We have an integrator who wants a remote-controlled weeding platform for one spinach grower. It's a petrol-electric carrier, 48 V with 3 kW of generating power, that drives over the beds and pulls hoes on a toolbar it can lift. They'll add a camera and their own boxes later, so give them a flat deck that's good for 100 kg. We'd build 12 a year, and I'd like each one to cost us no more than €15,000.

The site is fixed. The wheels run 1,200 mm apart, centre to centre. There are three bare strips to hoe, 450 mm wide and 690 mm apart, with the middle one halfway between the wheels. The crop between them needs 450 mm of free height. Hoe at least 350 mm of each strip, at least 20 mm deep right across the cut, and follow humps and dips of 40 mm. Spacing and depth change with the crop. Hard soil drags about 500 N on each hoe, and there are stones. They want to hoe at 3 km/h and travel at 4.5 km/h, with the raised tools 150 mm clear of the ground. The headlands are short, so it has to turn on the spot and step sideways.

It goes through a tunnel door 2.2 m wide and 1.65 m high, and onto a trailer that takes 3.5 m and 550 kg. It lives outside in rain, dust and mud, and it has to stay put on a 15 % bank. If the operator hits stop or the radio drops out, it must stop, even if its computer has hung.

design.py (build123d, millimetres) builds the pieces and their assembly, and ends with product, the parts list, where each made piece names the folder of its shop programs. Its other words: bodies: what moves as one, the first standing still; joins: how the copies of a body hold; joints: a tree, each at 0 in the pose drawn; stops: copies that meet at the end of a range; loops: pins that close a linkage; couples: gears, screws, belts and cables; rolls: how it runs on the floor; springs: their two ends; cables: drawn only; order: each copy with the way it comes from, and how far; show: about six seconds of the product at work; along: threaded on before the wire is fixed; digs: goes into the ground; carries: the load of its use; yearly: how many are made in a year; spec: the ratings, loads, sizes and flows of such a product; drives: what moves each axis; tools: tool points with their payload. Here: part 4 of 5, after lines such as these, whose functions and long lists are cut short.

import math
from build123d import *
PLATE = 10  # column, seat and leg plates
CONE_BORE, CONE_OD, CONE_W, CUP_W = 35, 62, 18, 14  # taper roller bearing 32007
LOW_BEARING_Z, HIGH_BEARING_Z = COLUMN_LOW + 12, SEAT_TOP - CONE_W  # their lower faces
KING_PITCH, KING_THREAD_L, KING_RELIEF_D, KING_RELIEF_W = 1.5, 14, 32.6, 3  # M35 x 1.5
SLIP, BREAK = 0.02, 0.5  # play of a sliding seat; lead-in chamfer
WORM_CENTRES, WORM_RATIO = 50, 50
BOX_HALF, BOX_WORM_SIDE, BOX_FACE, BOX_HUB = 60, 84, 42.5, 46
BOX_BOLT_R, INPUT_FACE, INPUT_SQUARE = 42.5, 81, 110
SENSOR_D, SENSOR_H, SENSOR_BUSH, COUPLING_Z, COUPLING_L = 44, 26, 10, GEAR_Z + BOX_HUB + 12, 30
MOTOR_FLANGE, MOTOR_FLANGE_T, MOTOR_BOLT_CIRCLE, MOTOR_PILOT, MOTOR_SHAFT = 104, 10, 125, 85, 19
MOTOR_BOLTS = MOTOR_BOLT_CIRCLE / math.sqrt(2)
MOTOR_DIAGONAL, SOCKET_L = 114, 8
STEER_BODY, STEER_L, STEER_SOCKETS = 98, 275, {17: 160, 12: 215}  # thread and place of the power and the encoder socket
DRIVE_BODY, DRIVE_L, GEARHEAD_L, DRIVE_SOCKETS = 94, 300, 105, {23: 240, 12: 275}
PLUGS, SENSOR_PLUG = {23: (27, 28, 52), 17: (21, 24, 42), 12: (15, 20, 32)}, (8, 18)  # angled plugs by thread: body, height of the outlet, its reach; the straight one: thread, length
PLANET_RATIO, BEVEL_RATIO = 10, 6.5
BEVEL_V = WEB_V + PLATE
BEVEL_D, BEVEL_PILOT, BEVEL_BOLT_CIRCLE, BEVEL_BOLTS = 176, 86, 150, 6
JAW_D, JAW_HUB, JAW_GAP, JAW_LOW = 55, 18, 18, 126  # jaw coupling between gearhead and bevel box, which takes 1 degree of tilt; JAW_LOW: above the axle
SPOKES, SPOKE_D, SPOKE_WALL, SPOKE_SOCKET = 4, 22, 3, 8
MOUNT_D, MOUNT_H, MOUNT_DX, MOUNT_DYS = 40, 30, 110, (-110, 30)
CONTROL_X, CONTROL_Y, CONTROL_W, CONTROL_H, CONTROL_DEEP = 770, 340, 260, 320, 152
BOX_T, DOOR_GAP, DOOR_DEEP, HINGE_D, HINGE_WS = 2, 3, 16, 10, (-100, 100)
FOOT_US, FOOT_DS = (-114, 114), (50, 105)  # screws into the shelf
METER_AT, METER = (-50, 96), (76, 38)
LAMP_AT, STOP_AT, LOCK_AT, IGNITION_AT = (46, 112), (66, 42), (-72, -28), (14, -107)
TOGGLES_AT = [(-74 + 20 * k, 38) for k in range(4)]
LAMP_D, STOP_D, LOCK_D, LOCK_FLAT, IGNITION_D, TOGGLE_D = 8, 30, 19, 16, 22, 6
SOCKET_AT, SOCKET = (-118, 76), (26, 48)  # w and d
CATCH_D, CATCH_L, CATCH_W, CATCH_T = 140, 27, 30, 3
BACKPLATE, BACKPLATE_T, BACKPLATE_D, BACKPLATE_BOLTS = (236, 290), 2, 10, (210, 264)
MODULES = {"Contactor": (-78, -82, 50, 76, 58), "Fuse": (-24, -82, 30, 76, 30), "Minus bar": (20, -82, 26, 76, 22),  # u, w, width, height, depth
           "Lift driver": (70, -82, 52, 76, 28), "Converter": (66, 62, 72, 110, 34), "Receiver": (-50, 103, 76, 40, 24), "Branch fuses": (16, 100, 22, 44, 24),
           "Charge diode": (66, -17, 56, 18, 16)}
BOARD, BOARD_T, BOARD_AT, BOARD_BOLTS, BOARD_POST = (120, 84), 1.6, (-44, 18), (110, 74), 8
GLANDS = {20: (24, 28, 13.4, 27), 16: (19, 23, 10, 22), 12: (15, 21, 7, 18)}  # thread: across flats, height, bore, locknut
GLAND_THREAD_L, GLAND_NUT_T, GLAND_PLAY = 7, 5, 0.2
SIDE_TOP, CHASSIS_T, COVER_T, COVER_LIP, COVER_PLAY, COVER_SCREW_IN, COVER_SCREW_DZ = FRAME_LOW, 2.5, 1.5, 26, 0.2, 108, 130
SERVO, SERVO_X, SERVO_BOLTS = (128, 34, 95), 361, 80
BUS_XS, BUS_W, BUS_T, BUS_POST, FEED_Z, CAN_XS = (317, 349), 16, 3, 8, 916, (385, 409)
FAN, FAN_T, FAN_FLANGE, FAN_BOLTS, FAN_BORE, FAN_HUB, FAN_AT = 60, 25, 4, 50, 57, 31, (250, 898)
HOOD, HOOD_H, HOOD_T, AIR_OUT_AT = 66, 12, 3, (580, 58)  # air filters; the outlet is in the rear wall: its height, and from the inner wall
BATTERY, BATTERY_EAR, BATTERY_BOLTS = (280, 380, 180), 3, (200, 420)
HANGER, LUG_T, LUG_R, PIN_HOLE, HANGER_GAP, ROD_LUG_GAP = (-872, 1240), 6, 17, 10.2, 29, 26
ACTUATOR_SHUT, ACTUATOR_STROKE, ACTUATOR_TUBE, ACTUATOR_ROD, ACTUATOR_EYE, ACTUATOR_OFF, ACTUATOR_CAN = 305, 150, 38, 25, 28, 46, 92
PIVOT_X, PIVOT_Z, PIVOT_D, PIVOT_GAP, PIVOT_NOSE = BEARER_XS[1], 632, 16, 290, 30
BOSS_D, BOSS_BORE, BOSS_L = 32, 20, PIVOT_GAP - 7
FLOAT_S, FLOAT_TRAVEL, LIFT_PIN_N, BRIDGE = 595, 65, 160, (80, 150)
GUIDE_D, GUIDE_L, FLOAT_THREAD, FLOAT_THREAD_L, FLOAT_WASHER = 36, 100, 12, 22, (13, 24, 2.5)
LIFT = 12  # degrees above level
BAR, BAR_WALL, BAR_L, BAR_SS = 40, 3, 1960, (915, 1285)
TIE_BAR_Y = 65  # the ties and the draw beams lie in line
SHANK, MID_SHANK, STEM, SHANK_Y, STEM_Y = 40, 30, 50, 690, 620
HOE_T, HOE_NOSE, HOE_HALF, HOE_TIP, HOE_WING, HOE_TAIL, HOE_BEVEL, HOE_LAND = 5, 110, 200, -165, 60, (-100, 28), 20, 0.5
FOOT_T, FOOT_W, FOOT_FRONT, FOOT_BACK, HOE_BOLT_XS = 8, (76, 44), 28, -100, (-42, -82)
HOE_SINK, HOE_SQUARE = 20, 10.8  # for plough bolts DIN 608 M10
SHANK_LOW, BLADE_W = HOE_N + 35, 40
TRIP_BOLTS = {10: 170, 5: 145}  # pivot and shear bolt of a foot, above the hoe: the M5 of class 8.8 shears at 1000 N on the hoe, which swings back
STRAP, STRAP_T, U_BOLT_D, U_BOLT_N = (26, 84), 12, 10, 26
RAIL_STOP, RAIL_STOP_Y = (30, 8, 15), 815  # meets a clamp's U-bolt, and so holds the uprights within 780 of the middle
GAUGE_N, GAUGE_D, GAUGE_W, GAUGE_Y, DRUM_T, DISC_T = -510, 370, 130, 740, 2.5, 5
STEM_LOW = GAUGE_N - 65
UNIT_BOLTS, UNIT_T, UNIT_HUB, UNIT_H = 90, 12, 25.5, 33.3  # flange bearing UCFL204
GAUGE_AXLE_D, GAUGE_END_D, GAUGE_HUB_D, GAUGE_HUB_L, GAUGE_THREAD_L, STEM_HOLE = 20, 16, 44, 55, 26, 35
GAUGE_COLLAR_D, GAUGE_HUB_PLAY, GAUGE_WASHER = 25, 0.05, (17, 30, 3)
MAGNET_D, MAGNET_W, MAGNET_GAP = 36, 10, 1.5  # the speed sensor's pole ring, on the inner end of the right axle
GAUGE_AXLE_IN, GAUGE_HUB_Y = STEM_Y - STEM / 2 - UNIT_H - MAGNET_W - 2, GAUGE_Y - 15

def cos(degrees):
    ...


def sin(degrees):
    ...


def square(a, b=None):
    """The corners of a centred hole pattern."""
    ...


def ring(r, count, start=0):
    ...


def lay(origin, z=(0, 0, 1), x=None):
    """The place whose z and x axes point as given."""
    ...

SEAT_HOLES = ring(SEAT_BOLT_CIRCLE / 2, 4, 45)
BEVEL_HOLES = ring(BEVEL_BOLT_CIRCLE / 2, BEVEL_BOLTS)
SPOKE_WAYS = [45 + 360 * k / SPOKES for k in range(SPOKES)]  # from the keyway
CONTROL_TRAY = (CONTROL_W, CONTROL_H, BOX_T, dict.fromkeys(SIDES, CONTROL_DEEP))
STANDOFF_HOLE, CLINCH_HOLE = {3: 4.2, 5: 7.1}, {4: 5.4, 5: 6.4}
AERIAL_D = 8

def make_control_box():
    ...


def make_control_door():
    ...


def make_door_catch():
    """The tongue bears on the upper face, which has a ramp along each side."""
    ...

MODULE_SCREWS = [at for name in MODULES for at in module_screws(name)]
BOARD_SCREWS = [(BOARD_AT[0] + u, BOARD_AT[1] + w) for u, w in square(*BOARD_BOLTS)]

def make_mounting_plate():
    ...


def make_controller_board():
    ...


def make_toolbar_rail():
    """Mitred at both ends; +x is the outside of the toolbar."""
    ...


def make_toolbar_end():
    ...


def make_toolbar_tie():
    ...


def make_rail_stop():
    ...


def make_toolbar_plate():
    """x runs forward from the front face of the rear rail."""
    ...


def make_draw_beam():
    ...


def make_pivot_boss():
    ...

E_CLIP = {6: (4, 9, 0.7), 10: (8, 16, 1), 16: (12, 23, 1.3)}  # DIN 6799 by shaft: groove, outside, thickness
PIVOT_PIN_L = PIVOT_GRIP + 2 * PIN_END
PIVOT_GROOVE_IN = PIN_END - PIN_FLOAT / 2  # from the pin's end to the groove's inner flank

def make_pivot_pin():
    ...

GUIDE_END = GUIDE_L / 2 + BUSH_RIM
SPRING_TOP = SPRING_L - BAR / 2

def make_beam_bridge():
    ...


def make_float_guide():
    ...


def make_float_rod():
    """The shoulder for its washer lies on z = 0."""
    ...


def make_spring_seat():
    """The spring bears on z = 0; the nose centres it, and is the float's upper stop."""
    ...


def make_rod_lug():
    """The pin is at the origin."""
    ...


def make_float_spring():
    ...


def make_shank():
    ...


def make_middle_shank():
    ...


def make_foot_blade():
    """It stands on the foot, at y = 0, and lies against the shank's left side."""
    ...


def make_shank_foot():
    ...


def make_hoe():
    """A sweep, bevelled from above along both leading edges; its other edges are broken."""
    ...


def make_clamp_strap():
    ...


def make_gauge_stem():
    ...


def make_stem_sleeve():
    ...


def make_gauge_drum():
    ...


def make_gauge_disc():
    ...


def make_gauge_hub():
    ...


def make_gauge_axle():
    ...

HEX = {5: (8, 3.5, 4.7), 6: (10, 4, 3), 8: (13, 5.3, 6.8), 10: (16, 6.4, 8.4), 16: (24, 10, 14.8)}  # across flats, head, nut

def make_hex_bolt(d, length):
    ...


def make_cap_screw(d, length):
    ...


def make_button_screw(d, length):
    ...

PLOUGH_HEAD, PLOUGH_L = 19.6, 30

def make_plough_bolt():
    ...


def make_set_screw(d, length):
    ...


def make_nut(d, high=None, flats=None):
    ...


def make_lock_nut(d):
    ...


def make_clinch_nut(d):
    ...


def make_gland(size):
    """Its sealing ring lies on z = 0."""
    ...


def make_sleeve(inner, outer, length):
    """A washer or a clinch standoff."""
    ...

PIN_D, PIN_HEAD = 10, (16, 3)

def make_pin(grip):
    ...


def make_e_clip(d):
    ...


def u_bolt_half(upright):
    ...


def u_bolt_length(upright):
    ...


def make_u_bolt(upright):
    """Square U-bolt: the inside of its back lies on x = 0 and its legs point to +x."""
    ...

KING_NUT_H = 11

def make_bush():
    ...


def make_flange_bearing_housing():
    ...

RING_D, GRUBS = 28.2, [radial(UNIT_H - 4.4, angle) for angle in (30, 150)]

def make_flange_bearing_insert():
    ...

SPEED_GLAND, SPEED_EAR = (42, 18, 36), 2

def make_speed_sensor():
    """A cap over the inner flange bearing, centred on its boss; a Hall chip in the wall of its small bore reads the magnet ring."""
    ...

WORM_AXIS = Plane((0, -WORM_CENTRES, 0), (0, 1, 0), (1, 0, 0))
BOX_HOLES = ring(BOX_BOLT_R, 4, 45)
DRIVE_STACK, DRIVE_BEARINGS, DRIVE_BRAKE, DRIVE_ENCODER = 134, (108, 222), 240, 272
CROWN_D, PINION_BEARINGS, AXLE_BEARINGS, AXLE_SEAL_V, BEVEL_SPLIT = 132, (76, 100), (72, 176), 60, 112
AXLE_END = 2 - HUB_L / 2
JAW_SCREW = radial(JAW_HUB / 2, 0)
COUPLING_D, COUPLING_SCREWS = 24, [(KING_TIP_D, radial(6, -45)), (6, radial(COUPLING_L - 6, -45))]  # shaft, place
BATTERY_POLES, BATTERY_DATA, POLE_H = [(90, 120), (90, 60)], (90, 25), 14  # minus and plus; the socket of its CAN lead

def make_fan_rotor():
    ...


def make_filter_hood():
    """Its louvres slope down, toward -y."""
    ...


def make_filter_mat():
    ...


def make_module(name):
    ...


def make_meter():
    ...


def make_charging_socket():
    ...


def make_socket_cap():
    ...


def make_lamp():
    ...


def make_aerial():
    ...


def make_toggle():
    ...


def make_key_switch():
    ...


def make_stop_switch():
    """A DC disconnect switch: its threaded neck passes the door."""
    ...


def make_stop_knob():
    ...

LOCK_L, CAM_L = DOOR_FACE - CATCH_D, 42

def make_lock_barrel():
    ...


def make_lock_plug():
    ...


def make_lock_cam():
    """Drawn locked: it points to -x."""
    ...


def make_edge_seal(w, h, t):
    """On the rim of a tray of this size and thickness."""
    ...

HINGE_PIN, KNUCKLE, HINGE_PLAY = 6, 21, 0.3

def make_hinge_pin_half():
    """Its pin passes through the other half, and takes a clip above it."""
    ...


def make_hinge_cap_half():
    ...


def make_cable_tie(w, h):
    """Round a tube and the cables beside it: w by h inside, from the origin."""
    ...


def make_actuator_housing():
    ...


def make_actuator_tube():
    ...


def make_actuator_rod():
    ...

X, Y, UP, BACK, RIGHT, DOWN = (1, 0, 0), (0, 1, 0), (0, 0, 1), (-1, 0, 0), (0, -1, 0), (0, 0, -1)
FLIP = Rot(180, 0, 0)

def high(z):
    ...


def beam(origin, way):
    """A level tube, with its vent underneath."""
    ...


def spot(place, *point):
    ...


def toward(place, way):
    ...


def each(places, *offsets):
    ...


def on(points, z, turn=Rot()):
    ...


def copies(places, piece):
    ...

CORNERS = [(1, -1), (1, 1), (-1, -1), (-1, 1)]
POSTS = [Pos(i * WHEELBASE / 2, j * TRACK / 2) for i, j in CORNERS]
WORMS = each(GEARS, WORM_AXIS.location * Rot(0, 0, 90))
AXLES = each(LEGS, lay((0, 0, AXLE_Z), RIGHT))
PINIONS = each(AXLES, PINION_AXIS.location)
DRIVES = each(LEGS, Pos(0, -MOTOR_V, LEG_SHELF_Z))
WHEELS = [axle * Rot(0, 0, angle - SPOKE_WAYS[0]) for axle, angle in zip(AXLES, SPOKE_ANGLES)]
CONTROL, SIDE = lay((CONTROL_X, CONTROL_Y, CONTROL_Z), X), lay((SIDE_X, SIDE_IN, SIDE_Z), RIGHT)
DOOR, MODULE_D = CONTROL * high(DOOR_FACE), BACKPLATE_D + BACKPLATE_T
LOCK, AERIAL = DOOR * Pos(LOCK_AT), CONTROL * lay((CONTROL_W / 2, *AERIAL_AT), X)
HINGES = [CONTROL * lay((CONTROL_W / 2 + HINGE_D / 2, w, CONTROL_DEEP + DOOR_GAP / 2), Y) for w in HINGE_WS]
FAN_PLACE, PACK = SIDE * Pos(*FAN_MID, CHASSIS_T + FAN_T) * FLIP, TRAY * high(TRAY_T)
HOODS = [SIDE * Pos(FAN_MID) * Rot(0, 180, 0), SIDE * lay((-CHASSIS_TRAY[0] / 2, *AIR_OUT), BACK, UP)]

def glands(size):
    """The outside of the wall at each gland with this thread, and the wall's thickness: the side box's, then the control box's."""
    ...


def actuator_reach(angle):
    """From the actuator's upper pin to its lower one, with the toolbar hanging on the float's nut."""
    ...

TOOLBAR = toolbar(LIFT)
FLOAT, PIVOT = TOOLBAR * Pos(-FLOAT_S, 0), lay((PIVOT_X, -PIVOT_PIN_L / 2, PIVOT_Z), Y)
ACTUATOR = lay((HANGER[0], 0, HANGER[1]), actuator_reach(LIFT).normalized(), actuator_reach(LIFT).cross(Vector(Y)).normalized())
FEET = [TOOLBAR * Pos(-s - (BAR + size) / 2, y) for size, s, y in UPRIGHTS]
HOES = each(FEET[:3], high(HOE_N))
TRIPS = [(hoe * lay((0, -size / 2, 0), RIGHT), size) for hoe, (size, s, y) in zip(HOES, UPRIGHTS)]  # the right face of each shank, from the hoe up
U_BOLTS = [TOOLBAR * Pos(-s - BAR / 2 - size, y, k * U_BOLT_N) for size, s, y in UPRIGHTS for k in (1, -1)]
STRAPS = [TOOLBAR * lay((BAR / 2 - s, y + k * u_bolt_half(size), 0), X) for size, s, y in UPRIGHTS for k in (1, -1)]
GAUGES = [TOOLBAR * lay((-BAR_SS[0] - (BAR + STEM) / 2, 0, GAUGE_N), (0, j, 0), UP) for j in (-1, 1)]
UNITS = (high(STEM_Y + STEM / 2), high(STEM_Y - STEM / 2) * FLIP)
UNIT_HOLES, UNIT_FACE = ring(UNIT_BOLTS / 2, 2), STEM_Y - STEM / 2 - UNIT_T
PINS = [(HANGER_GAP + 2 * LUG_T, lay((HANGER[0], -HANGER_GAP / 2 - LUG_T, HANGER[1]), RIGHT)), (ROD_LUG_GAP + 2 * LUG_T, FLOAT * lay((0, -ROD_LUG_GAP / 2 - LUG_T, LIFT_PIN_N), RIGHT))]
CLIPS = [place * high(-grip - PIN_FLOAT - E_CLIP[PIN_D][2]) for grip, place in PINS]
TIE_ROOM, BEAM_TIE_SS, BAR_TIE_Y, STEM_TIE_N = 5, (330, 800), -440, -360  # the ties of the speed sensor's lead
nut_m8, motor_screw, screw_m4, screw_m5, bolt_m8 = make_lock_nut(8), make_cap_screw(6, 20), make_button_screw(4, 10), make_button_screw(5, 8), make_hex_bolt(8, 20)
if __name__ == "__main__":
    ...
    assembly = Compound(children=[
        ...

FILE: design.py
        FAN_PLACE * make_fan_rotor(),  # Fan rotor-1
        *copies(HOODS, make_filter_hood()),  # Filter hood
        *copies(HOODS, make_filter_mat()),  # Filter mat
        *copies(each(HOODS, *on(square(FAN_BOLTS), HOOD_T)), make_button_screw(4, 16)),  # Fan screw
        *copies([hood * at for hood, fan in zip(HOODS, (FAN_FLANGE, 0)) for at in on(square(FAN_BOLTS), -CHASSIS_T - fan, FLIP)], make_lock_nut(4)),  # Fan nut
        *copies([place for place, t in glands(20)], make_gland(20)),  # Motor cable gland
        *copies([place for place, t in glands(16)], make_gland(16)),  # Large cable gland
        *copies([place for place, t in glands(12)], make_gland(12)),  # Small cable gland
        *copies([place * high(-t) * FLIP for place, t in glands(20)], make_nut(20, GLAND_NUT_T, GLANDS[20][3])),  # Motor gland nut
        *copies([place * high(-t) * FLIP for place, t in glands(16)], make_nut(16, GLAND_NUT_T, GLANDS[16][3])),  # Large gland nut
        *copies([place * high(-t) * FLIP for place, t in glands(12)], make_nut(12, GLAND_NUT_T, GLANDS[12][3])),  # Small gland nut

        CONTROL * make_control_box(),  # Control box-1
        *copies([CONTROL * lay((u, BOX_T - CONTROL_H / 2, d), Y) for u in FOOT_US for d in FOOT_DS], make_button_screw(6, 8)),  # Box screw
        CONTROL * Pos(BOX_T - CONTROL_W / 2, LOCK_AT[1], CATCH_D + CATCH_T) * FLIP * make_door_catch(),  # Door catch-1
        CONTROL * high(CONTROL_DEEP) * make_edge_seal(*CONTROL_TRAY[:3]),  # Door seal-1
        *copies(each([CONTROL], *on(square(*BACKPLATE_BOLTS), 0)), make_sleeve(5, STANDOFF_HOLE[5], BACKPLATE_D)),  # Plate standoff
        CONTROL * high(BACKPLATE_D) * make_mounting_plate(),  # Mounting plate-1
        *copies(each([CONTROL], *on(square(*BACKPLATE_BOLTS), MODULE_D)), screw_m5),  # Plate screw
        CONTROL * Pos(*MODULES["Contactor"][:2], MODULE_D) * make_module("Contactor"),  # Contactor-1
        CONTROL * Pos(*MODULES["Fuse"][:2], MODULE_D) * make_module("Fuse"),  # Fuse-1
        CONTROL * Pos(*MODULES["Minus bar"][:2], MODULE_D) * make_module("Minus bar"),  # Minus bar-1
        CONTROL * Pos(*MODULES["Lift driver"][:2], MODULE_D) * make_module("Lift driver"),  # Lift driver-1
        CONTROL * Pos(*MODULES["Converter"][:2], MODULE_D) * make_module("Converter"),  # Converter-1
        CONTROL * Pos(*MODULES["Receiver"][:2], MODULE_D) * make_module("Receiver"),  # Receiver-1
        CONTROL * Pos(*MODULES["Branch fuses"][:2], MODULE_D) * make_module("Branch fuses"),  # Branch fuses-1
        CONTROL * Pos(*MODULES["Charge diode"][:2], MODULE_D) * make_module("Charge diode"),  # Charge diode-1
        *copies(each([CONTROL], *on(MODULE_SCREWS, BACKPLATE_D, FLIP)), make_clinch_nut(4)),  # Module nut
        *copies(each([CONTROL], *on(MODULE_SCREWS, MODULE_D + 3)), make_button_screw(4, 8)),  # Module screw
        *copies(each([CONTROL], *on(BOARD_SCREWS, BACKPLATE_D)), make_sleeve(3, STANDOFF_HOLE[3], BOARD_POST)),  # Board standoff

        CONTROL * Pos(*BOARD_AT, BACKPLATE_D + BOARD_POST) * make_controller_board(),  # Controller board-1
        *copies(each([CONTROL], *on(BOARD_SCREWS, BACKPLATE_D + BOARD_POST + BOARD_T)), make_button_screw(3, 6)),  # Board screw
        CONTROL * lay((-CONTROL_W / 2, *SOCKET_AT), BACK, UP) * make_charging_socket(),  # Charging socket-1
        CONTROL * lay((-CONTROL_W / 2, *SOCKET_AT), BACK, UP) * make_socket_cap(),  # Socket cap-1
        AERIAL * make_aerial(),  # Aerial-1
        AERIAL * high(-BOX_T) * FLIP * nut_m8,  # Aerial nut-1
        *copies(HINGES, make_hinge_pin_half()),  # Hinge pin half
        *copies(HINGES, make_hinge_cap_half()),  # Hinge cap half
        *copies(each(HINGES, high(KNUCKLE + HINGE_PLAY) * Rot(0, 0, 180)), make_e_clip(HINGE_PIN)),  # Hinge clip
        DOOR * make_control_door(),  # Control door-1
        DOOR * Pos(METER_AT) * make_meter(),  # Meter-1
        DOOR * Pos(LAMP_AT) * make_lamp(),  # Lamp-1
        *copies(each([DOOR], *on(TOGGLES_AT, 0)), make_toggle()),  # Toggle switch
        *copies(each([DOOR], *on(TOGGLES_AT, 0)), make_nut(TOGGLE_D)),  # Toggle nut
        DOOR * Pos(IGNITION_AT) * make_key_switch(),  # Key switch-1
        DOOR * Pos(*IGNITION_AT, -BOX_T) * FLIP * make_nut(IGNITION_D, 4, 27),  # Key switch nut-1
        DOOR * Pos(STOP_AT) * make_stop_switch(),  # Stop switch-1
        DOOR * Pos(STOP_AT) * make_nut(STOP_D, 6, 36),  # Stop switch nut-1
        DOOR * Pos(STOP_AT) * make_stop_knob(),  # Stop knob-1
        LOCK * make_lock_barrel(),  # Lock barrel-1
        LOCK * high(-BOX_T) * FLIP * make_nut(LOCK_D, 3, 22),  # Lock nut-1
        LOCK * make_lock_plug(),  # Lock plug-1
        LOCK * make_lock_cam(),  # Lock cam-1
        LOCK * high(-LOCK_L - 2) * FLIP * make_nut(6),  # Cam nut-1

        *copies([TOOLBAR * lay((-s, -BAR_L / 2, 0), Y, way) for s, way in zip(BAR_SS, (X, BACK))], make_toolbar_rail()),  # Toolbar rail
        *copies([TOOLBAR * lay((x, j * (BAR_L - BAR) / 2, 0), (j, 0, 0), (0, j, 0)) for j, x in ((-1, BAR / 2 - BAR_SS[0]), (1, -BAR / 2 - BAR_SS[1]))], make_toolbar_end()),  # Toolbar end
        *copies([TOOLBAR * beam((BAR / 2 - BAR_SS[1], j * TIE_BAR_Y, 0), X) for j in (-1, 1)], make_toolbar_tie()),  # Toolbar tie
        TOOLBAR * Pos(BAR / 2 - BAR_SS[1], 0, BAR / 2) * make_toolbar_plate(),  # Toolbar plate-1
        *copies([TOOLBAR * Pos(-s, j * RAIL_STOP_Y, BAR / 2) for s in BAR_SS for j in (-1, 1)], make_rail_stop()),  # Rail stop
        *copies([TOOLBAR * beam((PIVOT_NOSE, j * TIE_BAR_Y, 0), BACK) for j in (-1, 1)], make_draw_beam()),  # Draw beam
        TOOLBAR * lay((0, -BOSS_L / 2, 0), Y) * make_pivot_boss(),  # Pivot boss-1
        *copies([TOOLBAR * lay((0, j * BOSS_L / 2, 0), (0, j, 0)) for j in (-1, 1)], make_bush()),  # Pivot bush
        PIVOT * make_pivot_pin(),  # Pivot pin-1
        *copies(each([PIVOT], high(PIVOT_GROOVE_IN - E_CLIP[PIVOT_D][2]), high(PIVOT_PIN_L - PIVOT_GROOVE_IN)), make_e_clip(PIVOT_D)),  # Pivot clip
        FLOAT * high(-BAR / 2 - PLATE) * make_beam_bridge(),  # Beam bridge-1
        FLOAT * high(-GUIDE_L / 2) * make_float_guide(),  # Float guide-1
        *copies(each([FLOAT], high(GUIDE_L / 2), high(-GUIDE_L / 2) * FLIP), make_bush()),  # Guide bush
        FLOAT * high(-BAR / 2) * make_float_spring(),  # Float spring-1
        FLOAT * high(-GUIDE_END) * make_float_rod(),  # Float rod-1
        FLOAT * high(SPRING_TOP) * make_spring_seat(),  # Spring seat-1
        *copies([FLOAT * lay((0, y, LIFT_PIN_N), RIGHT) for y in (ROD_LUG_GAP / 2 + LUG_T, -ROD_LUG_GAP / 2)], make_rod_lug()),  # Rod lug
        FLOAT * high(-GUIDE_END) * FLIP * make_sleeve(*FLOAT_WASHER),  # Float washer-1
        FLOAT * high(-GUIDE_END - FLOAT_WASHER[2]) * FLIP * make_lock_nut(FLOAT_THREAD),  # Float nut-1
        PINS[0][1] * make_pin(PINS[0][0]),  # Hanger pin-1
        PINS[1][1] * make_pin(PINS[1][0]),  # Rod pin-1
        *copies(CLIPS, make_e_clip(PIN_D)),  # Pin clip
        ACTUATOR * make_actuator_housing(),  # Actuator motor-1
        ACTUATOR * make_actuator_tube(),  # Actuator tube-1
        ACTUATOR * high(actuator_reach(LIFT).length - ACTUATOR_SHUT) * make_actuator_rod(),  # Actuator rod-1
        *copies(each(FEET[:2], high(SHANK_LOW)), make_shank()),  # Shank
        FEET[2] * high(SHANK_LOW) * make_middle_shank(),  # Middle shank-1
        *copies(each(HOES, high(HOE_T)), make_shank_foot()),  # Shank foot
        *copies(HOES, make_hoe()),  # Hoe
        *copies(each(HOES, *on([(x, 0) for x in HOE_BOLT_XS], (HOE_SINK - PLOUGH_HEAD) / 2, FLIP)), make_plough_bolt()),  # Hoe screw
        *copies(each(HOES, *on([(x, 0) for x in HOE_BOLT_XS], HOE_T + FOOT_T)), make_lock_nut(10)),  # Hoe nut
        *copies([face * Pos(0, HOE_T + FOOT_T, -size - PLATE) for face, size in TRIPS], make_foot_blade()),  # Foot blade
        *copies([face * Pos(0, TRIP_BOLTS[10]) for face, size in TRIPS], make_hex_bolt(10, 65)),  # Foot bolt
        *copies([face * Pos(0, TRIP_BOLTS[10], -size - PLATE) * FLIP for face, size in TRIPS], make_lock_nut(10)),  # Foot nut
        *copies([face * Pos(0, TRIP_BOLTS[5]) for face, size in TRIPS], make_hex_bolt(5, 60)),  # Shear bolt
        *copies([face * Pos(0, TRIP_BOLTS[5], -size - PLATE) * FLIP for face, size in TRIPS], make_lock_nut(5)),  # Shear nut
        *copies(U_BOLTS[:4], make_u_bolt(SHANK)),  # Shank U-bolt
        *copies(U_BOLTS[4:6], make_u_bolt(MID_SHANK)),  # Middle U-bolt
        *copies(U_BOLTS[6:], make_u_bolt(STEM)),  # Stem U-bolt
        *copies(STRAPS, make_clamp_strap()),  # Clamp strap
        *copies(each(STRAPS, *on(ring(U_BOLT_N, 2, 90), STRAP_T)), make_lock_nut(U_BOLT_D)),  # Clamp nut
        *copies(each(FEET[3:], high(STEM_LOW)), make_gauge_stem()),  # Gauge stem
        *copies(each(GAUGES, *on(UNIT_HOLES, STEM_Y - STEM / 2)), make_stem_sleeve()),  # Stem sleeve
        *copies(each(GAUGES, *UNITS), make_flange_bearing_housing()),  # Gauge bearing housing
        *copies(each(GAUGES, *UNITS), make_flange_bearing_insert()),  # Gauge bearing insert
        *copies(each(each(GAUGES, *UNITS), *[grub.location * high((GAUGE_AXLE_D - SLIP) / 2 + 5) for grub in GRUBS]), make_set_screw(6, 5)),  # Grub screw
        GAUGES[0] * high(UNIT_FACE) * FLIP * make_speed_sensor(),  # Speed sensor-1
        GAUGES[0] * high(GAUGE_AXLE_IN + 1) * make_sleeve(GAUGE_AXLE_D + SLIP, MAGNET_D, MAGNET_W),  # Magnet ring-1
        *copies([*[TOOLBAR * lay((-s, -TIE_BAR_Y - BAR / 2 - TIE_ROOM, -BAR / 2), X) for s in BEAM_TIE_SS], TOOLBAR * lay((-BAR_SS[0] - BAR / 2, BAR_TIE_Y, -BAR / 2), RIGHT)], make_cable_tie(BAR + TIE_ROOM, BAR)),  # Bar tie
        FEET[3] * lay((STEM / 2, -STEM / 2, STEM_TIE_N), UP, Y) * make_cable_tie(STEM + TIE_ROOM, STEM),  # Stem tie-1
        *copies([gauge * at for gauge, ear in zip(GAUGES, (SPEED_EAR, 0)) for at in on(UNIT_HOLES, UNIT_FACE - ear, FLIP)], make_cap_screw(10, 90)),  # Gauge bolt
        *copies(each(GAUGES, *on(UNIT_HOLES, STEM_Y + STEM / 2 + UNIT_T)), make_lock_nut(10)),  # Gauge nut
        *copies(each(GAUGES, high(GAUGE_AXLE_IN)), make_gauge_axle()),  # Gauge axle
        *copies(each(GAUGES, high(GAUGE_HUB_Y)), make_gauge_hub()),  # Gauge hub
        *copies(each(GAUGES, high(GAUGE_Y - DISC_T / 2)), make_gauge_disc()),  # Gauge disc
        *copies(each(GAUGES, high(GAUGE_Y - GAUGE_W / 2)), make_gauge_drum()),  # Gauge drum
        *copies(each(GAUGES, high(GAUGE_HUB_Y + GAUGE_HUB_L)), make_sleeve(*GAUGE_WASHER)),  # Gauge axle washer
        *copies(each(GAUGES, high(GAUGE_HUB_Y + GAUGE_HUB_L + GAUGE_WASHER[2])), make_lock_nut(GAUGE_END_D)),  # Gauge axle nut
    ])


# ---------------------------------------------------------------- pieces
def thread(d, pitch, a, b, male=False):
    return {"male": male, "d": d, "pitch": pitch, "from": list(a), "to": list(b)}


def tapped(d, pitch, points, z0, z1, plane=Plane.XY):
    return [thread(d, pitch, spot(plane.location, x, y, z0), spot(plane.location, x, y, z1)) for x, y in points]


def stud(d, pitch, z0, z1):
    return [thread(d, pitch, (0, 0, z0), (0, 0, z1), True)]


def made(finish, material, *names):
    return {name: {"folder": name.lower().replace(" ", "_"), "material": material, "finish": finish} for name in names}


def bought(what, material, finish, grams, threads=None):
    return {"bought": what, "material": material, "finish": finish, "grams": grams, **({"threads": threads} if threads else {})}


def unit(what, parts):
    return {name: bought(what, *data) for name, data in parts.items()}


def standard(what, *names):
    return {name: {"bought": what} for name in names}


def fine_nut(what, d, pitch, h, grams, finish="zinc steel"):
    return bought(what, "steel", finish, grams, tapped(d, pitch, [(0, 0)], 0, h))


def u_bolt(size):
    long, half = u_bolt_length(size), u_bolt_half(size)
    return bought(f"square U-bolt M10, class 8.8, {size + 2} x {long}", "bolt steel 23MnB4", "zinc steel", round(0.62 * (2 * long + size + 10)),
                  [thread(U_BOLT_D, 1.5, (long, y, 0), (long - 35, y, 0), True) for y in (half, -half)])


def sockets(side, places):
    return [thread(d, 1, (0, side / 2, z), (0, side / 2 + math.copysign(SOCKET_L, side), z), True) for d, z in places.items()]


def cable_plug(what, d, grams):
    return bought(f"{what}, IP67, keyed, with cable grip", "zinc and plastic", "black plastic", grams, tapped(d, 1, [(0, 0)], 1, SOCKET_L))


GREY, MILD, SHEET = "#d5dade paint", "mild steel S235", "steel DC01"
CAST, BLACK, GROUND, LIP = ("aluminium", "aluminium"), ("aluminium", "black paint"), ("bearing steel", "ground steel"), ("rubber NBR", "black rubber")
WINDING, SHAFT, DISC, DARK = ("electrical steel and copper", "copper"), ("steel", "ground steel"), ("plastic", "green plastic"), ("plastic", "black plastic")
WORM_BOX = unit("worm gearbox NMRV 050, ratio 50, with output flange FA", {
    "Worm housing": (*CAST, 1500, [*tapped(8, 1.25, BOX_HOLES, BOX_HUB, BOX_HUB - 13), *tapped(8, 1.25, BOX_HOLES, -BOX_HUB, 13 - BOX_HUB), *tapped(6, 1, square(MOTOR_BOLTS), -INPUT_FACE, 13 - INPUT_FACE, WORM_AXIS)]),
    "Output flange": (*CAST, 450), "Worm cap": (*LIP, 15), "Worm": ("hardened steel", "ground steel", 380), "Worm wheel": ("bronze on a cast iron hub", "bronze", 930),
    "Worm wheel bearing": (*GROUND, 190), "Worm wheel seal": (*LIP, 25), "Worm input bearing": (*GROUND, 115), "Worm end bearing": (*GROUND, 105), "Worm seal": (*LIP, 15)})
STEER_MOTOR = unit("servo motor 48 V 400 W, 1500 rpm, 2.5 N m, with encoder", {
    "Steering motor case": (*BLACK, 1400, sockets(-STEER_BODY, STEER_SOCKETS)), "Steering stator": (*WINDING, 1500), "Steering rotor": (*SHAFT, 1000), "Steering motor bearing": (*GROUND, 105), "Steering encoder": (*DISC, 90)})
GEARMOTOR = unit("servo motor 48 V 1000 W, 3000 rpm, 3.2 N m, with encoder, 24 V spring brake of 4 N m and planetary gearbox, ratio 10", {
    "Wheel motor case": (*BLACK, 1100, sockets(DRIVE_BODY, DRIVE_SOCKETS)), "Wheel stator": (*WINDING, 1500), "Wheel rotor": (*SHAFT, 900), "Gearmotor bearing": (*GROUND, 105), "Wheel brake": ("steel", "blackened steel", 550),
    "Wheel encoder": (*DISC, 90), "Gearhead housing": ("steel and aluminium", "black paint", 1200), "Planet carrier": (*SHAFT, 700)})
BEVEL_BOX = unit("spiral bevel gearbox, ratio 6.5, 280 N m, shaft 30", {
    "Bevel housing": (*CAST, 1400), "Bevel cover": (*CAST, 1100, tapped(8, 1.25, BEVEL_HOLES, BEVEL_V, BEVEL_V + 17)), "Axle": ("hardened steel", "ground steel", 2300, tapped(10, 1.5, [(0, 0)], AXLE_END, AXLE_END + 24)),
    "Pinion": ("hardened steel", "ground steel", 400), "Axle bearing": (*GROUND, 290), "Axle end bearing": (*GROUND, 105), "Axle seal": (*LIP, 20), "Pinion bearing": (*GROUND, 80), "Pinion seal": (*LIP, 8), "Neck ring": (*LIP, 6)})
SENSOR = unit("Hall angle sensor 5 V, 360 degrees, M10 bush", {"Angle sensor": ("aluminium", "#d9a066 paint", 70, [*stud(SENSOR_BUSH, 0.75, 0, -9), thread(SENSOR_PLUG[0], 1, (SENSOR_D / 2, 0, SENSOR_H / 2), (SENSOR_D / 2 + SOCKET_L, 0, SENSOR_H / 2), True)]),
                                                             "Sensor shaft": (*SHAFT, 10)})
GENERATOR = unit("petrol generator set 212 cc, 48 V 3 kW, with electric start and a regulator whose current is set over CAN", {
    "Engine block": (*CAST, 10500), "Valve cover": ("steel", "zinc steel", 250), "Air filter": (*DARK, 500), "Fan shroud": ("steel", "black paint", 3000),
    "Alternator": (*CAST, 6500), "Exhaust elbow": ("corrugated stainless steel", "#4a4038 paint", 300)})
FUEL_TANK = unit("steel fuel tank 8 l, with cap and tap", {"Fuel tank": ("steel", "#d8262c paint", 2100), "Filler cap": (*DARK, 90)})
LIFT_ACTUATOR = unit("self-locking screw actuator 24 V 4 A, 3000 N, 10 mm/s, stroke 150, with end switches", {
    "Actuator motor": ("zinc and steel", "black paint", 1050), "Actuator tube": (*CAST, 350), "Actuator rod": ("stainless steel", "chrome", 550)})
CAM_LOCK = unit("quarter-turn lock 19 x 30", {"Lock barrel": ("zinc", "#b0283c paint", 35, stud(LOCK_D, 1, 0, 1 - LOCK_L)), "Lock plug": ("zinc", "#b0283c paint", 30, stud(6, 1, -LOCK_L - 1.8, -LOCK_L - 7))})

JAW_COUPLING = unit("jaw coupling 55 x 54, 60 N m, keyed bores 19, with polyurethane spider", {
    "Jaw hub": ("steel", "zinc steel", 350, tapped(5, 0.8, [(0, 0)], JAW_D / 2, MOTOR_SHAFT / 2 + 2.8, JAW_SCREW)), "Jaw spider": ("polyurethane", "light grey plastic", 20)})
AIR_FILTER = unit("louvred filter for a 60 mm fan, IP54, with mat and gasket", {"Filter hood": (*DARK, 20), "Filter mat": ("open-cell foam", "light grey plastic", 2)})

GLAND_NAMES = (("Motor", 20), ("Large", 16), ("Small", 12))
BUS_THREADS = [*tapped(4, 0.7, ring(SERVO_BOLTS / 2, 2), 0, 10), *tapped(4, 0.7, [(x - SERVO_X, 0) for x in BUS_XS], SERVO[2] + BUS_POST, SERVO[2] - 2)]

pieces = {
    **made(GREY, MILD, "Cross rail", "Side rail", "Deck bearer", "Deck", "Front shelf", "Column plate", "Seat plate", "Cradle runner", "Cradle rung", "Cradle front post", "Cradle rear post",
           "Cradle panel", "Engine bearer", "Side box rail", "Tank post", "Post sleeve", "Battery tray", "Left mast post", "Right mast post", "Mast bar", "Leg web", "Leg cheek", "Leg shelf", "Side box chassis",
           "Pivot post", "Pivot stay", "Toolbar end", "Toolbar plate", "Pivot boss", "Beam bridge", "Float guide", "Gauge stem", "Stem sleeve", "Rail stop"),
    **made(GREY, "structural steel S355", "Column", "Leg top", "Toolbar rail", "Toolbar tie", "Draw beam", "Shank", "Middle shank"),
    **made("#6b4a3a paint", "structural steel S355", "Shank foot", "Foot blade"),
    **made("#2b2c30 paint", "structural steel S355", "Spoke"),
    **made(GREY, SHEET, "Side box cover"),
    **made("#d6d4c8 paint", SHEET, "Control box", "Control door", "Door catch"),
    **made("#2b2c30 paint", MILD, "Wheel hub", "Rim", "Silencer inlet", "Silencer shell", "Silencer cap", "Silencer baffle", "Silencer outlet", "Silencer brace"),
    **made("#54463e paint", MILD, "Exhaust pipe", "Exhaust flange", "Hanger lug", "Gauge drum", "Gauge disc", "Gauge hub"),
    **made("zinc steel", MILD, "Hub washer", "Sensor bracket", "Clamp strap", "Float rod", "Spring seat", "Rod lug"),
    **made("zinc steel", "steel C45", "Pivot pin"),
    **made("#2b2c30 paint", "spring steel", "Float spring"),
    **made("clear", "PC", "Cover liner"),
    **made("zinc steel", "galvanised steel DX51D", "Mounting plate"),
    **made("bright steel", "steel C45", "Kingpin", "Gauge axle"),
    **made("#b9bcc0 paint", "wear steel 450 HB", "Hoe"),
    **made("black rubber", "rubber NR", "Tyre"),
    **made("copper", "copper", "Bus bar", "Exhaust gasket"),
    **made("green plastic", "FR4", "Controller board"),
    **WORM_BOX, **STEER_MOTOR, **GEARMOTOR, **BEVEL_BOX, **SENSOR, **GENERATOR, **FUEL_TANK, **LIFT_ACTUATOR, **CAM_LOCK, **JAW_COUPLING, **AIR_FILTER,
    **unit("taper roller bearing 32007, 35 x 62 x 18", {"Kingpin bearing cup": (*GROUND, 75), "Kingpin bearing cone": (*GROUND, 150)}),
    **unit("oval flanged bearing unit UCFL204 with grub screws", {"Gauge bearing housing": ("cast iron", "dark grey paint", 330), 
                                                                  "Gauge bearing insert": (*GROUND, 150, [t for grub in GRUBS for t in tapped(6, 1, [(0, 0)], RING_D / 2, GAUGE_AXLE_D / 2, grub)])}),
    **unit("weld-on hinge 10 x 50, with a through pin for a clip", {"Hinge pin half": (MILD, "#d6d4c8 paint", 18), "Hinge cap half": (MILD, "#d6d4c8 paint", 11)}),
    **unit("axial fan 60 x 60 x 25, 24 V 2 W", {"Fan frame": (*DARK, 38), "Fan rotor": (*DARK, 26)}),
    **{f"{name} cable gland": bought(f"nylon cable gland M{size} x 1.5 with sealing ring", "nylon PA6", "black plastic", size // 2 - 2, stud(size, 1.5, 0, -GLAND_THREAD_L)) for name, size in GLAND_NAMES},
    **{f"{name} gland nut": bought(f"nylon gland locknut M{size} x 1.5", "nylon PA6", "black plastic", 1, tapped(size, 1.5, [(0, 0)], 0, GLAND_NUT_T)) for name, size in GLAND_NAMES},
    "Feed lug": bought("crimp cable lug 25 mm2, M6, right angle", "copper", "copper", 12),
    "Exhaust nut": fine_nut("all-metal lock nut M8, copper plated", 8, 1.25, HEX[8][2], 5, "copper"),
    "Kingpin seal": bought("rotary shaft seal 45 x 65 x 8, type AS, nbr", *LIP, 25),
    "Kingpin washer": bought("support washer 35 x 45 x 2.5, DIN 988", "spring steel", "blackened steel", 12),
    "Kingpin nut": fine_nut("self-locking slotted shaft nut GUK M35 x 1.5", CONE_BORE, KING_PITCH, KING_NUT_H, 80),
    **{name: bought("parallel key DIN6885 A 8 x 7 x 50, steel C45", "steel C45", "bright steel", 21) for name in ("Kingpin key", "Axle key")},
    "Sensor coupling": bought("beam coupling 8 to 6, 24 x 30", *BLACK, 30, [t for d, screw in COUPLING_SCREWS for t in tapped(4, 0.7, [(0, 0)], COUPLING_D / 2, d / 2, screw)]),
    "Exhaust clip": bought("heavy hose clip 36 to 39, band 10", "stainless steel", "stainless steel", 30),
    "Engine mount": bought("rubber buffer mount 40 x 30 M8, stud and tapped hole", "steel plates with rubber", "black rubber", 85, [*stud(8, 1.25, 0, -18), *tapped(8, 1.25, [(0, 0)], MOUNT_H, MOUNT_H - 12)]),
    "Battery": bought("LiFePO4 battery 48 V 40 Ah, with 150 A protection board, current shunt, thermistor, CAN and off switch", "steel case", "stainless steel", 19000,
                      tapped(8, 1.25, BATTERY_POLES[1:], BATTERY[2] + POLE_H, BATTERY[2] - 2)),
    "Pole fuse": bought("battery terminal fuse 58 V 150 A, on its holder", "copper and ceramic", "red plastic", 90),
    "Servo drive": bought("servo drive 48 V, 30 A rated, 60 A peak, CAN, with brake output and plug-in terminals", *BLACK, 450, BUS_THREADS),
    "Brake chopper": bought("brake chopper 58 V with resistor, 100 W rated, 2 kW for 3 s", *BLACK, 500, BUS_THREADS),
    "Wheel motor plug": cable_plug("angled power plug M23, 30 A", 23, 130), "Steering motor plug": cable_plug("angled power plug M17, 20 A", 17, 70),
    **{name: cable_plug("angled signal plug M12", 12, 25) for name in ("Wheel encoder plug", "Steering encoder plug")}, "Sensor plug": cable_plug("signal plug M8", SENSOR_PLUG[0], 5),
    "Contactor": bought("DC contactor 48 V 150 A, coil 24 V, with auxiliary contact and precharge resistor", *DARK, 370),
    "Fuse": bought("fuse holder with ANL fuse 80 A", *DARK, 110),
    "Charge diode": bought("ideal diode module 80 V 30 A", *DARK, 40),
    "Branch fuses": bought("two-way holder with 58 V blade fuses, 25 A and 10 A", *DARK, 35),
    "Minus bar": bought("two-stud distribution block 150 A", *DARK, 100),
    "Lift driver": bought("reversing motor driver 24 V, limited to 6 A", *CAST, 120),
    "Converter": bought("DC converter 48 V to 24 V, 240 W, short-circuit proof", *CAST, 380),
    "Receiver": bought("radio receiver 24 V, RS485, with failsafe relay 5 A, sold as a set with its hand transmitter", *DARK, 90),
    "Aerial": bought("stub aerial 2.4 GHz, M8 stud", *DARK, 15, stud(AERIAL_D, 1.25, 0, -12)),
    "Charging socket": bought("snap-in charging socket 58 V 30 A, IP65, with gasket", *DARK, 25),
    "Socket cap": bought("sealing cap for the charging socket", "rubber EPDM", "black rubber", 6),
    "Meter": bought("snap-in battery meter 24 V, RS485, IP65, with gasket", "plastic", "light grey plastic", 45),
    "Lamp": bought("snap-in pilot lamp 8 mm, LED 24 V", "plastic", "red plastic", 3),
    "Toggle switch": bought("toggle switch M6, on-off, 24 V 3 A", "steel", "blackened steel", 5, stud(TOGGLE_D, 0.75, 0, 6)),
    "Key switch": bought("key switch 22 mm, off-run-start, 24 V 5 A", *DARK, 60, stud(IGNITION_D, 1, 0, -14)),
    "Stop switch": bought("emergency disconnect switch 48 V 250 A, with auxiliary break contact", *DARK, 420, [*stud(STOP_D, 1.5, 0, 10), *stud(10, 1.5, 18, 34)]),
    "Stop knob": bought("red mushroom knob 76, M10", "plastic", "#e0303a plastic", 90, tapped(10, 1.5, [(0, 0)], 20, 34)),
    "Key switch nut": fine_nut("panel nut M22 x 1", IGNITION_D, 1, 4, 8), "Stop switch nut": fine_nut("panel nut M30 x 1.5", STOP_D, 1.5, 6, 18, "blackened steel"), "Lock nut": fine_nut("panel nut M19 x 1", LOCK_D, 1, 3, 3),
    "Lock cam": bought("lock tongue 42, square 7", "steel", "zinc steel", 12),
    **{name: bought("self-adhesive foam edge seal for enclosures", "foam rubber EPDM", "black rubber", 15) for name in ("Door seal", "Cover seal")},
    **{name: bought(f"cable tie 4.8 x {long}", *DARK, 2) for name, long in (("Cable tie", 370), ("Column tie", 370), ("Bar tie", 200), ("Stem tie", 250))},
    "Speed sensor": bought("Hall speed sensor 24 V, NPN open collector without pull-up, in an aluminium bearing end cap", *BLACK, 220),
    "Magnet ring": bought("pole ring 20 x 36 x 10, 16 poles, bonded ferrite on a steel hub", "steel and ferrite", "dark grey paint", 45),
    **{name: bought("flanged sintered bronze bush 16 x 22 x 25", "sintered bronze", "bronze", 34) for name in ("Pivot bush", "Guide bush")},
    **{name: bought(f"headed pin 10 h11 with clip groove, grip {grip}, quenched and tempered", "steel 42CrMo4", "zinc steel", round(0.66 * grip) + 10) for name, (grip, place) in zip(("Hanger pin", "Rod pin"), PINS)},
    "Hoe screw": bought("plough bolt DIN 608 M10 x 30, class 8.8", "bolt steel 23MnB4", "zinc steel", 23, stud(10, 1.5, -8.4, -PLOUGH_L)),
    **standard("DIN6799 12", "Pivot clip"), **standard("DIN6799 8", "Pin clip"), **standard("DIN6799 4", "Hinge clip"),
    "Shank U-bolt": u_bolt(SHANK), "Middle U-bolt": u_bolt(MID_SHANK), "Stem U-bolt": u_bolt(STEM),
    **standard("ISO4017 M8x20", "Engine bolt"), **standard("ISO4017 M8x16", "Battery bolt", "Pole bolt"), **standard("ISO4017 M8x30", "Exhaust bolt"), **standard("ISO4017 M8x55", "Tank bolt"),
    **standard("ISO4017 M6x16", "Feed bolt"), **standard("ISO4017 M10x25", "Hub bolt"), **standard("ISO4017 M10x20", "Flange bolt"),
    **standard("ISO4017 M10x65", "Foot bolt"), **standard("ISO4017 M5x60", "Shear bolt"), **standard("ISO7040 M5", "Shear nut"), **standard("ISO7040 M12", "Float nut"), **standard("ISO7089 M12", "Float washer"),
    **standard("ISO4762 M6x20", "Steering motor screw", "Gearmotor screw"), **standard("ISO4762 M8x12", "Bracket screw"), **standard("ISO4762 M10x90", "Gauge bolt"),
    **standard("ISO7380 M8x25", "Bevel box screw"), **standard("ISO7380 M6x8", "Box screw"), **standard("ISO7380 M5x8", "Cover screw", "Plate screw"),
    **standard("ISO7380 M4x10", "Servo screw", "Bus screw"), **standard("ISO7380 M4x8", "Module screw"), **standard("ISO7380 M4x16", "Fan screw"),
    **standard("ISO7380 M3x6", "Board screw"), **standard("ISO4026 M5x12", "Jaw screw"),
    **standard("ISO7040 M8", "Mount nut", "Tank nut", "Battery nut", "Aerial nut"), **standard("ISO7040 M10", "Gauge nut", "Clamp nut", "Hoe nut", "Foot nut"), **standard("ISO7040 M16", "Gauge axle nut"),
    **standard("ISO7040 M6", "Feed nut"), **standard("ISO10511 M4", "Fan nut"), **standard("ISO7089 M16", "Gauge axle washer"), **standard("CLINCH M4", "Module nut"), **standard("CLINCH M5", "Cover nut"),
    **standard("ISO4035 M10x0.75", "Sensor nut"), **standard("ISO4035 M6x0.75", "Toggle nut"), **standard("ISO4035 M6", "Cam nut"),
    **standard("ISO4026 M4x8", "Coupling screw"), **standard("ISO4026 M6x5", "Grub screw"), **standard("STANDOFF M5x10", "Plate standoff"), **standard("STANDOFF M3x8", "Board standoff"),
}

# ---------------------------------------------------------------- bodies, joints, joins and order
PER_SET = {"Kingpin bearing cup": 2, "Kingpin bearing cone": 2, "Leg cheek": 2, "Worm wheel bearing": 2, "Worm wheel seal": 2, "Flange bolt": 4, "Steering motor bearing": 2, "Steering motor screw": 4,
           "Bracket screw": 2, "Coupling screw": 2, "Post sleeve": 2, "Stem sleeve": 2, "Grub screw": 4, "Gearmotor bearing": 4, "Gearmotor screw": 4, "Pinion bearing": 2, "Bevel box screw": BEVEL_BOLTS, "Spoke": SPOKES,
           "Gauge bearing housing": 2, "Gauge bearing insert": 2, "Gauge bolt": 2, "Gauge nut": 2, "Hoe screw": 2, "Hoe nut": 2, "Jaw hub": 2, "Jaw screw": 2, "Clamp strap": 2, "Clamp nut": 4}


def of(k, *names):
    """The copies of these pieces at corner, gauge wheel or upright k."""
    return [f"{name}-{(k - 1) * PER_SET.get(name, 1) + n + 1}" for name in names for n in range(PER_SET.get(name, 1))]


def first(count, *names):
    return [f"{name}-{n + 1}" for name in names for n in range(count)]


def join(how, these, those):
    joins.extend([a, b, how] for a in these for b in those)


def put(names, way=None, travel=60, **more):
    return {"put": names, **({"from": list(way), "travel": travel} if way else {}), **more}


def group(name, *steps):
    return {"group": name, "steps": list(steps)}


def hinge(name, carrier, at, axis, limits=None, **more):
    return {"name": name, "type": "hinge", "on": carrier, "moves": name, "at": at, "axis": list(axis), **({"range": limits} if limits else {}), **more}


def slide(name, carrier, at, axis, limits, **more):
    return {**hinge(name, carrier, at, axis, limits, **more), "type": "slide"}


bodies, joints, joins, couples, drives, order = {"frame": ["Deck-1"]}, [], [], [], [], []

# Screws in tapped holes and the lock's nut are set with medium threadlocker; the bearings of the kingpins are packed with grease.
# The upper mouth of each worm wheel's bore and keyway is sealed round the kingpin with neutral-cure silicone, which keeps rain out of the column.
# The frame is MAG welded, and painted as one. Each column is first welded to its seat plate, and this head is bored, faced and tapped in one set-up.
# The head then lies on the frame's corner. Its column plate slides up against the rails, whatever their height, and is welded round the column in opposite quarters, from below.
# The plates are stitch welded to the rails along their outer edges only: no bead comes within 45 of a finished bearing seat or of the gearbox's seat.
ENDS, RAILS, BEARERS, UNDER, MASTS = first(2, "Cross rail"), first(2, "Side rail"), first(3, "Deck bearer"), ["Cross rail-3"], first(1, "Left mast post", "Right mast post")
RUNNERS, RUNGS = first(2, "Cradle runner"), first(2, "Cradle rung")
join("weld", RAILS, ENDS + BEARERS + UNDER)
join("weld", ["Deck-1"], RAILS + BEARERS + ENDS[1:])
join("weld", ["Front shelf-1"], ENDS[:1] + first(2, "Tank post"))
join("weld", RUNNERS, RUNGS + first(2, "Engine bearer"))
for k in (1, 2):
    join("weld", of(k, "Cradle front post"), of(k, "Cradle runner") + ENDS[:1])
    join("weld", of(k, "Cradle rear post"), of(k, "Cradle runner") + BEARERS[:1])
    join("weld", of(k, "Tank post"), of(k, "Post sleeve"))
    join("weld", of(k, "Pivot post"), of(k, "Pivot stay") + BEARERS[1:2])
    join("weld", of(k, "Pivot stay"), ENDS[1:])
join("weld", ["Cradle panel-1"], of(1, "Cradle runner", "Cradle front post"))
join("weld", ["Battery tray-1"], UNDER + BEARERS[1:2])
join("weld", first(4, "Side box rail"), UNDER + BEARERS[::2])
join("weld", first(2, "Side box rail"), ["Side box chassis-1"])
join("weld", MASTS, ENDS[1:] + ["Mast bar-1"])
join("weld", ["Mast bar-1"], first(2, "Hanger lug"))
order += [put(ENDS[:1]), put(RAILS, BACK), put(ENDS[1:], BACK), put(BEARERS, UP), put(first(4, "Side box rail"), DOWN), put(UNDER, DOWN),
          *[group(f"head {k}", put(of(k, "Column")), put(of(k, "Seat plate"), UP)) for k in (1, 2, 3, 4)],
          *[put([f"@head {k}"], (-i, -j, 0), 100) for k, (i, j) in enumerate(CORNERS, 1)], put(first(4, "Column plate"), DOWN, 270),
          put(first(2, "Pivot post"), DOWN), put(["Pivot stay-1"], RIGHT), put(["Pivot stay-2"], Y),
          group("chassis", put(["Side box chassis-1"]), put(["Cover nut-1", "Cover nut-2"], BACK, 10), put(["Cover nut-3", "Cover nut-4"], X, 10)), put(["@chassis"], DOWN), put(["Battery tray-1"], DOWN, 300),
          group("cradle", put(RUNNERS[:1]), put(RUNGS, Y), put(RUNNERS[1:], Y), put(first(2, "Cradle front post", "Cradle rear post"), UP), put(["Cradle panel-1"], UP, 320), put(first(2, "Engine bearer"), UP)),
          put(["@cradle"], DOWN, 400),
          group("mast", put(["Mast bar-1"]), put(["Hanger lug-1"], Y), put(["Hanger lug-2"], RIGHT), put(MASTS[:1], Y), put(MASTS[1:], RIGHT)), put(["@mast"], BACK),
          put(["Front shelf-1"], UP), put(first(2, "Tank post"), UP), put(first(4, "Post sleeve"), X), put(["Deck-1"], UP)]

for k, (i, j) in enumerate(CORNERS, 1):
    leg, wheel, steer_rotor, pinion, wheel_rotor = (f"{name} {k}" for name in ("leg", "wheel", "steering rotor", "pinion", "wheel rotor"))
    out, inward, middle = (0, j, 0), (0, -j, 0), (-i, 0, 0)
    bodies[steer_rotor] = of(k, "Steering rotor", "Worm")
    bodies[wheel_rotor] = of(k, "Wheel rotor")
    bodies[pinion] = of(k, "Pinion", "Planet carrier", *JAW_COUPLING, "Jaw screw")
    bodies[wheel] = of(k, "Wheel hub", "Spoke", "Rim", "Tyre", "Axle", "Axle key", "Hub washer", "Hub bolt")
    bodies[leg] = [name for name in of(k, "Leg web", "Leg top", "Leg cheek", "Leg shelf", "Kingpin", "Kingpin bearing cone", "Kingpin washer", "Kingpin nut", "Kingpin key", "Worm wheel", "Sensor coupling", "Coupling screw", "Sensor shaft",
                                       *GEARMOTOR, *BEVEL_BOX, "Gearmotor screw", "Bevel box screw", "Wheel motor plug", "Wheel encoder plug") if name not in bodies[wheel_rotor] + bodies[pinion] + bodies[wheel]]
    joints += [hinge(leg, "frame", spot(POSTS[k - 1], 0, 0, HIGH_BEARING_Z), UP, [-90, 90]), hinge(wheel, leg, spot(AXLES[k - 1], 0, 0, AXLE_BEARINGS[0]), Y),
               hinge(steer_rotor, "frame", spot(WORMS[k - 1], 0, 0, -55), middle), hinge(pinion, leg, spot(PINIONS[k - 1], 0, 0, PINION_BEARINGS[0]), UP),
               hinge(wheel_rotor, leg, spot(DRIVES[k - 1], 0, 0, DRIVE_BEARINGS[0]), UP)]
    couples += [{"follows": steer_rotor, "drive": leg, "ratio": WORM_RATIO * i * j, "between": of(k, "Worm", "Worm wheel"), "unit": True},
                {"follows": pinion, "drive": wheel, "ratio": -BEVEL_RATIO * j, "between": of(k, "Pinion", "Axle"), "unit": True},
                {"follows": wheel_rotor, "drive": pinion, "ratio": PLANET_RATIO, "between": of(k, "Wheel rotor", "Planet carrier"), "unit": True}]
    drives += [{"joint": leg, "by": of(k, "Steering stator", "Steering rotor"), "rated": 74, "peak": 110, "speed": 90},
               {"joint": wheel, "by": of(k, "Wheel stator", "Wheel rotor"), "rated": 175, "peak": 270, "speed": 277, "brake": True}]  # 3.2 N m x 65 x 0.84: four pull 2330 N

    join("weld", of(k, "Column plate", "Seat plate"), [ENDS[i < 0], RAILS[j > 0]])
    join("weld", of(k, "Column"), of(k, "Column plate", "Seat plate"))
    join("press", of(k, "Column"), of(k, "Kingpin bearing cup", "Kingpin seal"))
    join("weld", of(k, "Leg top"), of(k, "Kingpin", "Leg web", "Leg cheek"))
    join("weld", of(k, "Leg web"), of(k, "Leg cheek", "Leg shelf"))
    join("weld", of(k, "Leg shelf"), of(k, "Leg cheek"))
    join("tie", of(k, "Column tie"), of(k, "Column"))
    join("weld", of(k, "Spoke"), of(k, "Wheel hub", "Rim"))
    join("overmould", of(k, "Tyre"), of(k, "Rim"))

    cups, cones, cheeks, hubs, grubs = (of(k, name) for name in ("Kingpin bearing cup", "Kingpin bearing cone", "Leg cheek", "Jaw hub", "Jaw screw"))
    order += [put(cups[:1], DOWN), put(cups[1:], UP), put(cones[:1], DOWN), put(of(k, "Kingpin seal"), DOWN),  # the seal is pressed to its shoulder, and keeps the cone in until the leg comes
              group(f"bevel box {k}", put(of(k, *BEVEL_BOX)), put(hubs[:1], UP, 30), put(grubs[:1], (-j, 0, 0), 20), put(of(k, "Jaw spider"), UP, 30)),
              group(f"gearmotor {k}", put(of(k, *GEARMOTOR)), put(hubs[1:], DOWN, 40), put(grubs[1:], (-j, 0, 0), 20), put(of(k, "Wheel motor plug", "Wheel encoder plug"), inward, 15)),
              group(leg, put(of(k, "Leg top")), put(of(k, "Kingpin"), UP), put(of(k, "Leg web"), DOWN), put(of(k, "Leg shelf"), out), put(cheeks[:1], (-j, 0, 0)), put(cheeks[1:], (j, 0, 0)),
                    put([f"@bevel box {k}"], out, 170), put(of(k, "Bevel box screw"), inward, 30), put([f"@gearmotor {k}"], UP), put(of(k, "Gearmotor screw"), UP, 30)),
              put([f"@{leg}"], DOWN, 500), put(cones[1:], UP, 190), put(of(k, "Kingpin washer"), UP, 170), put(of(k, "Kingpin nut"), UP, 170), put(of(k, "Kingpin key"), (-j, 0, 0), 20),
              group(f"steering {k}", put(of(k, *WORM_BOX)), put(of(k, *STEER_MOTOR), middle), put(of(k, "Steering motor screw"), middle, 30)), put([f"@steering {k}"], UP, 170),
              *[put([bolt], path=[[0, 0, 21], [round(1.5 * x), round(1.5 * y), 0]] if x * i > 0 else [[0, 0, 21], [0, round(3 * y), 0]]) for bolt, (x, y) in zip(of(k, "Flange bolt"), SEAT_HOLES)],
              put(of(k, "Sensor coupling"), UP, 30),
              group(f"sensor {k}", put(of(k, "Sensor bracket")), put(of(k, *SENSOR), UP, 40), put(of(k, "Sensor nut"), DOWN, 30)), put([f"@sensor {k}"], UP), put(of(k, "Bracket screw"), UP, 20),
              put(of(k, "Coupling screw"), (1, -1, 0), 20), put(of(k, "Steering motor plug", "Steering encoder plug"), out, 15), put(of(k, "Sensor plug"), middle, 15), put(of(k, "Axle key"), toward(WHEELS[k - 1], X), 20),
              group(wheel, put(of(k, "Wheel hub")), *[put([spoke], toward(WHEELS[k - 1], (cos(a), sin(a), 0)), 20) for spoke, a in zip(of(k, "Spoke"), SPOKE_WAYS)],
                    put(of(k, "Rim"), out, 40), put(of(k, "Tyre"), in_place="poured")),  # pressed and cured round the rim in its mould
              put([f"@{wheel}"], inward, 70), put(of(k, "Hub washer"), inward, 20), put(of(k, "Hub bolt"), inward, 30)]

# Generator set, exhaust and tank; pipe and silencer take a paint for 600 degrees
join("weld", ["Exhaust pipe-1"], ["Exhaust flange-1"])
join("clamp", ["Exhaust clip-1"], ["Exhaust elbow-1"])
join("weld", ["Silencer inlet-1"], ["Exhaust flange-2", "Silencer cap-1", "Silencer baffle-1", *first(2, "Silencer brace")])
join("weld", ["Silencer cap-1"], ["Silencer shell-1", *first(2, "Silencer brace")])
join("weld", ["Silencer cap-2"], ["Silencer shell-1", "Silencer outlet-1"])
order += [group("generator", put(first(1, *GENERATOR)), put(["Exhaust clip-1"], DOWN, 20), put(first(4, "Engine mount"), DOWN), put(first(4, "Engine bolt"), UP, 25)),
          put(["@generator"], path=[[0, 0, 20], [450, 0, 0]]), put(first(4, "Mount nut"), DOWN, 20),
          group("pipe", put(["Exhaust pipe-1"]), put(["Exhaust flange-1"], UP)), put(["@pipe"], path=[[0, 0, -13], [220, 0, 0]]), put(first(2, "Exhaust gasket"), X, 100),
          group("silencer", put(["Silencer inlet-1"]), put(["Silencer baffle-1"], UP), put(["Silencer cap-1"], DOWN, 90), put(first(2, "Silencer brace"), DOWN, 90), put(["Exhaust flange-2"], DOWN),
                put(["Silencer shell-1"], UP, 200), put(["Silencer cap-2"], UP), put(["Silencer outlet-1"], UP)),
          put(["@silencer"], UP), put(first(2, "Exhaust bolt"), DOWN, 35), put(first(2, "Exhaust nut"), UP, 20),
          put(first(1, *FUEL_TANK), X), put(first(4, "Tank bolt"), X), put(first(4, "Tank nut"), BACK, 20)]

# Battery and boxes; the box corners are TIG welded
join("press", ["Side box chassis-1"], first(4, "Cover nut"))
join("glue", ["Control box-1"], ["Door seal-1"])
join("glue", ["Side box chassis-1"], ["Cover seal-1"])
join("glue", ["Side box cover-1"], ["Cover liner-1"])
join("press", ["Charging socket-1"], ["Socket cap-1"])
join("weld", ["Control box-1"], ["Door catch-1", *first(2, "Hinge pin half")])
join("weld", ["Control door-1"], first(2, "Hinge cap half"))
join("press", ["Control box-1"], first(4, "Plate standoff"))
join("press", ["Mounting plate-1"], first(4, "Board standoff") + first(len(MODULE_SCREWS), "Module nut"))
join("snap", ["Control box-1"], ["Charging socket-1"])
join("snap", ["Control door-1"], ["Meter-1", "Lamp-1"])
bodies["door"] = [*first(1, "Control door", "Meter", "Lamp", "Key switch", "Key switch nut", "Stop switch", "Stop switch nut", "Stop knob", "Lock barrel", "Lock nut"),
                  *first(2, "Hinge cap half"), *first(4, "Toggle switch", "Toggle nut")]
bodies["lock"], bodies["fan"] = first(1, "Lock plug", "Lock cam", "Cam nut"), ["Fan rotor-1"]
joints += [hinge("fan", "frame", spot(FAN_PLACE, 0, 0, FAN_T / 2), Y)]
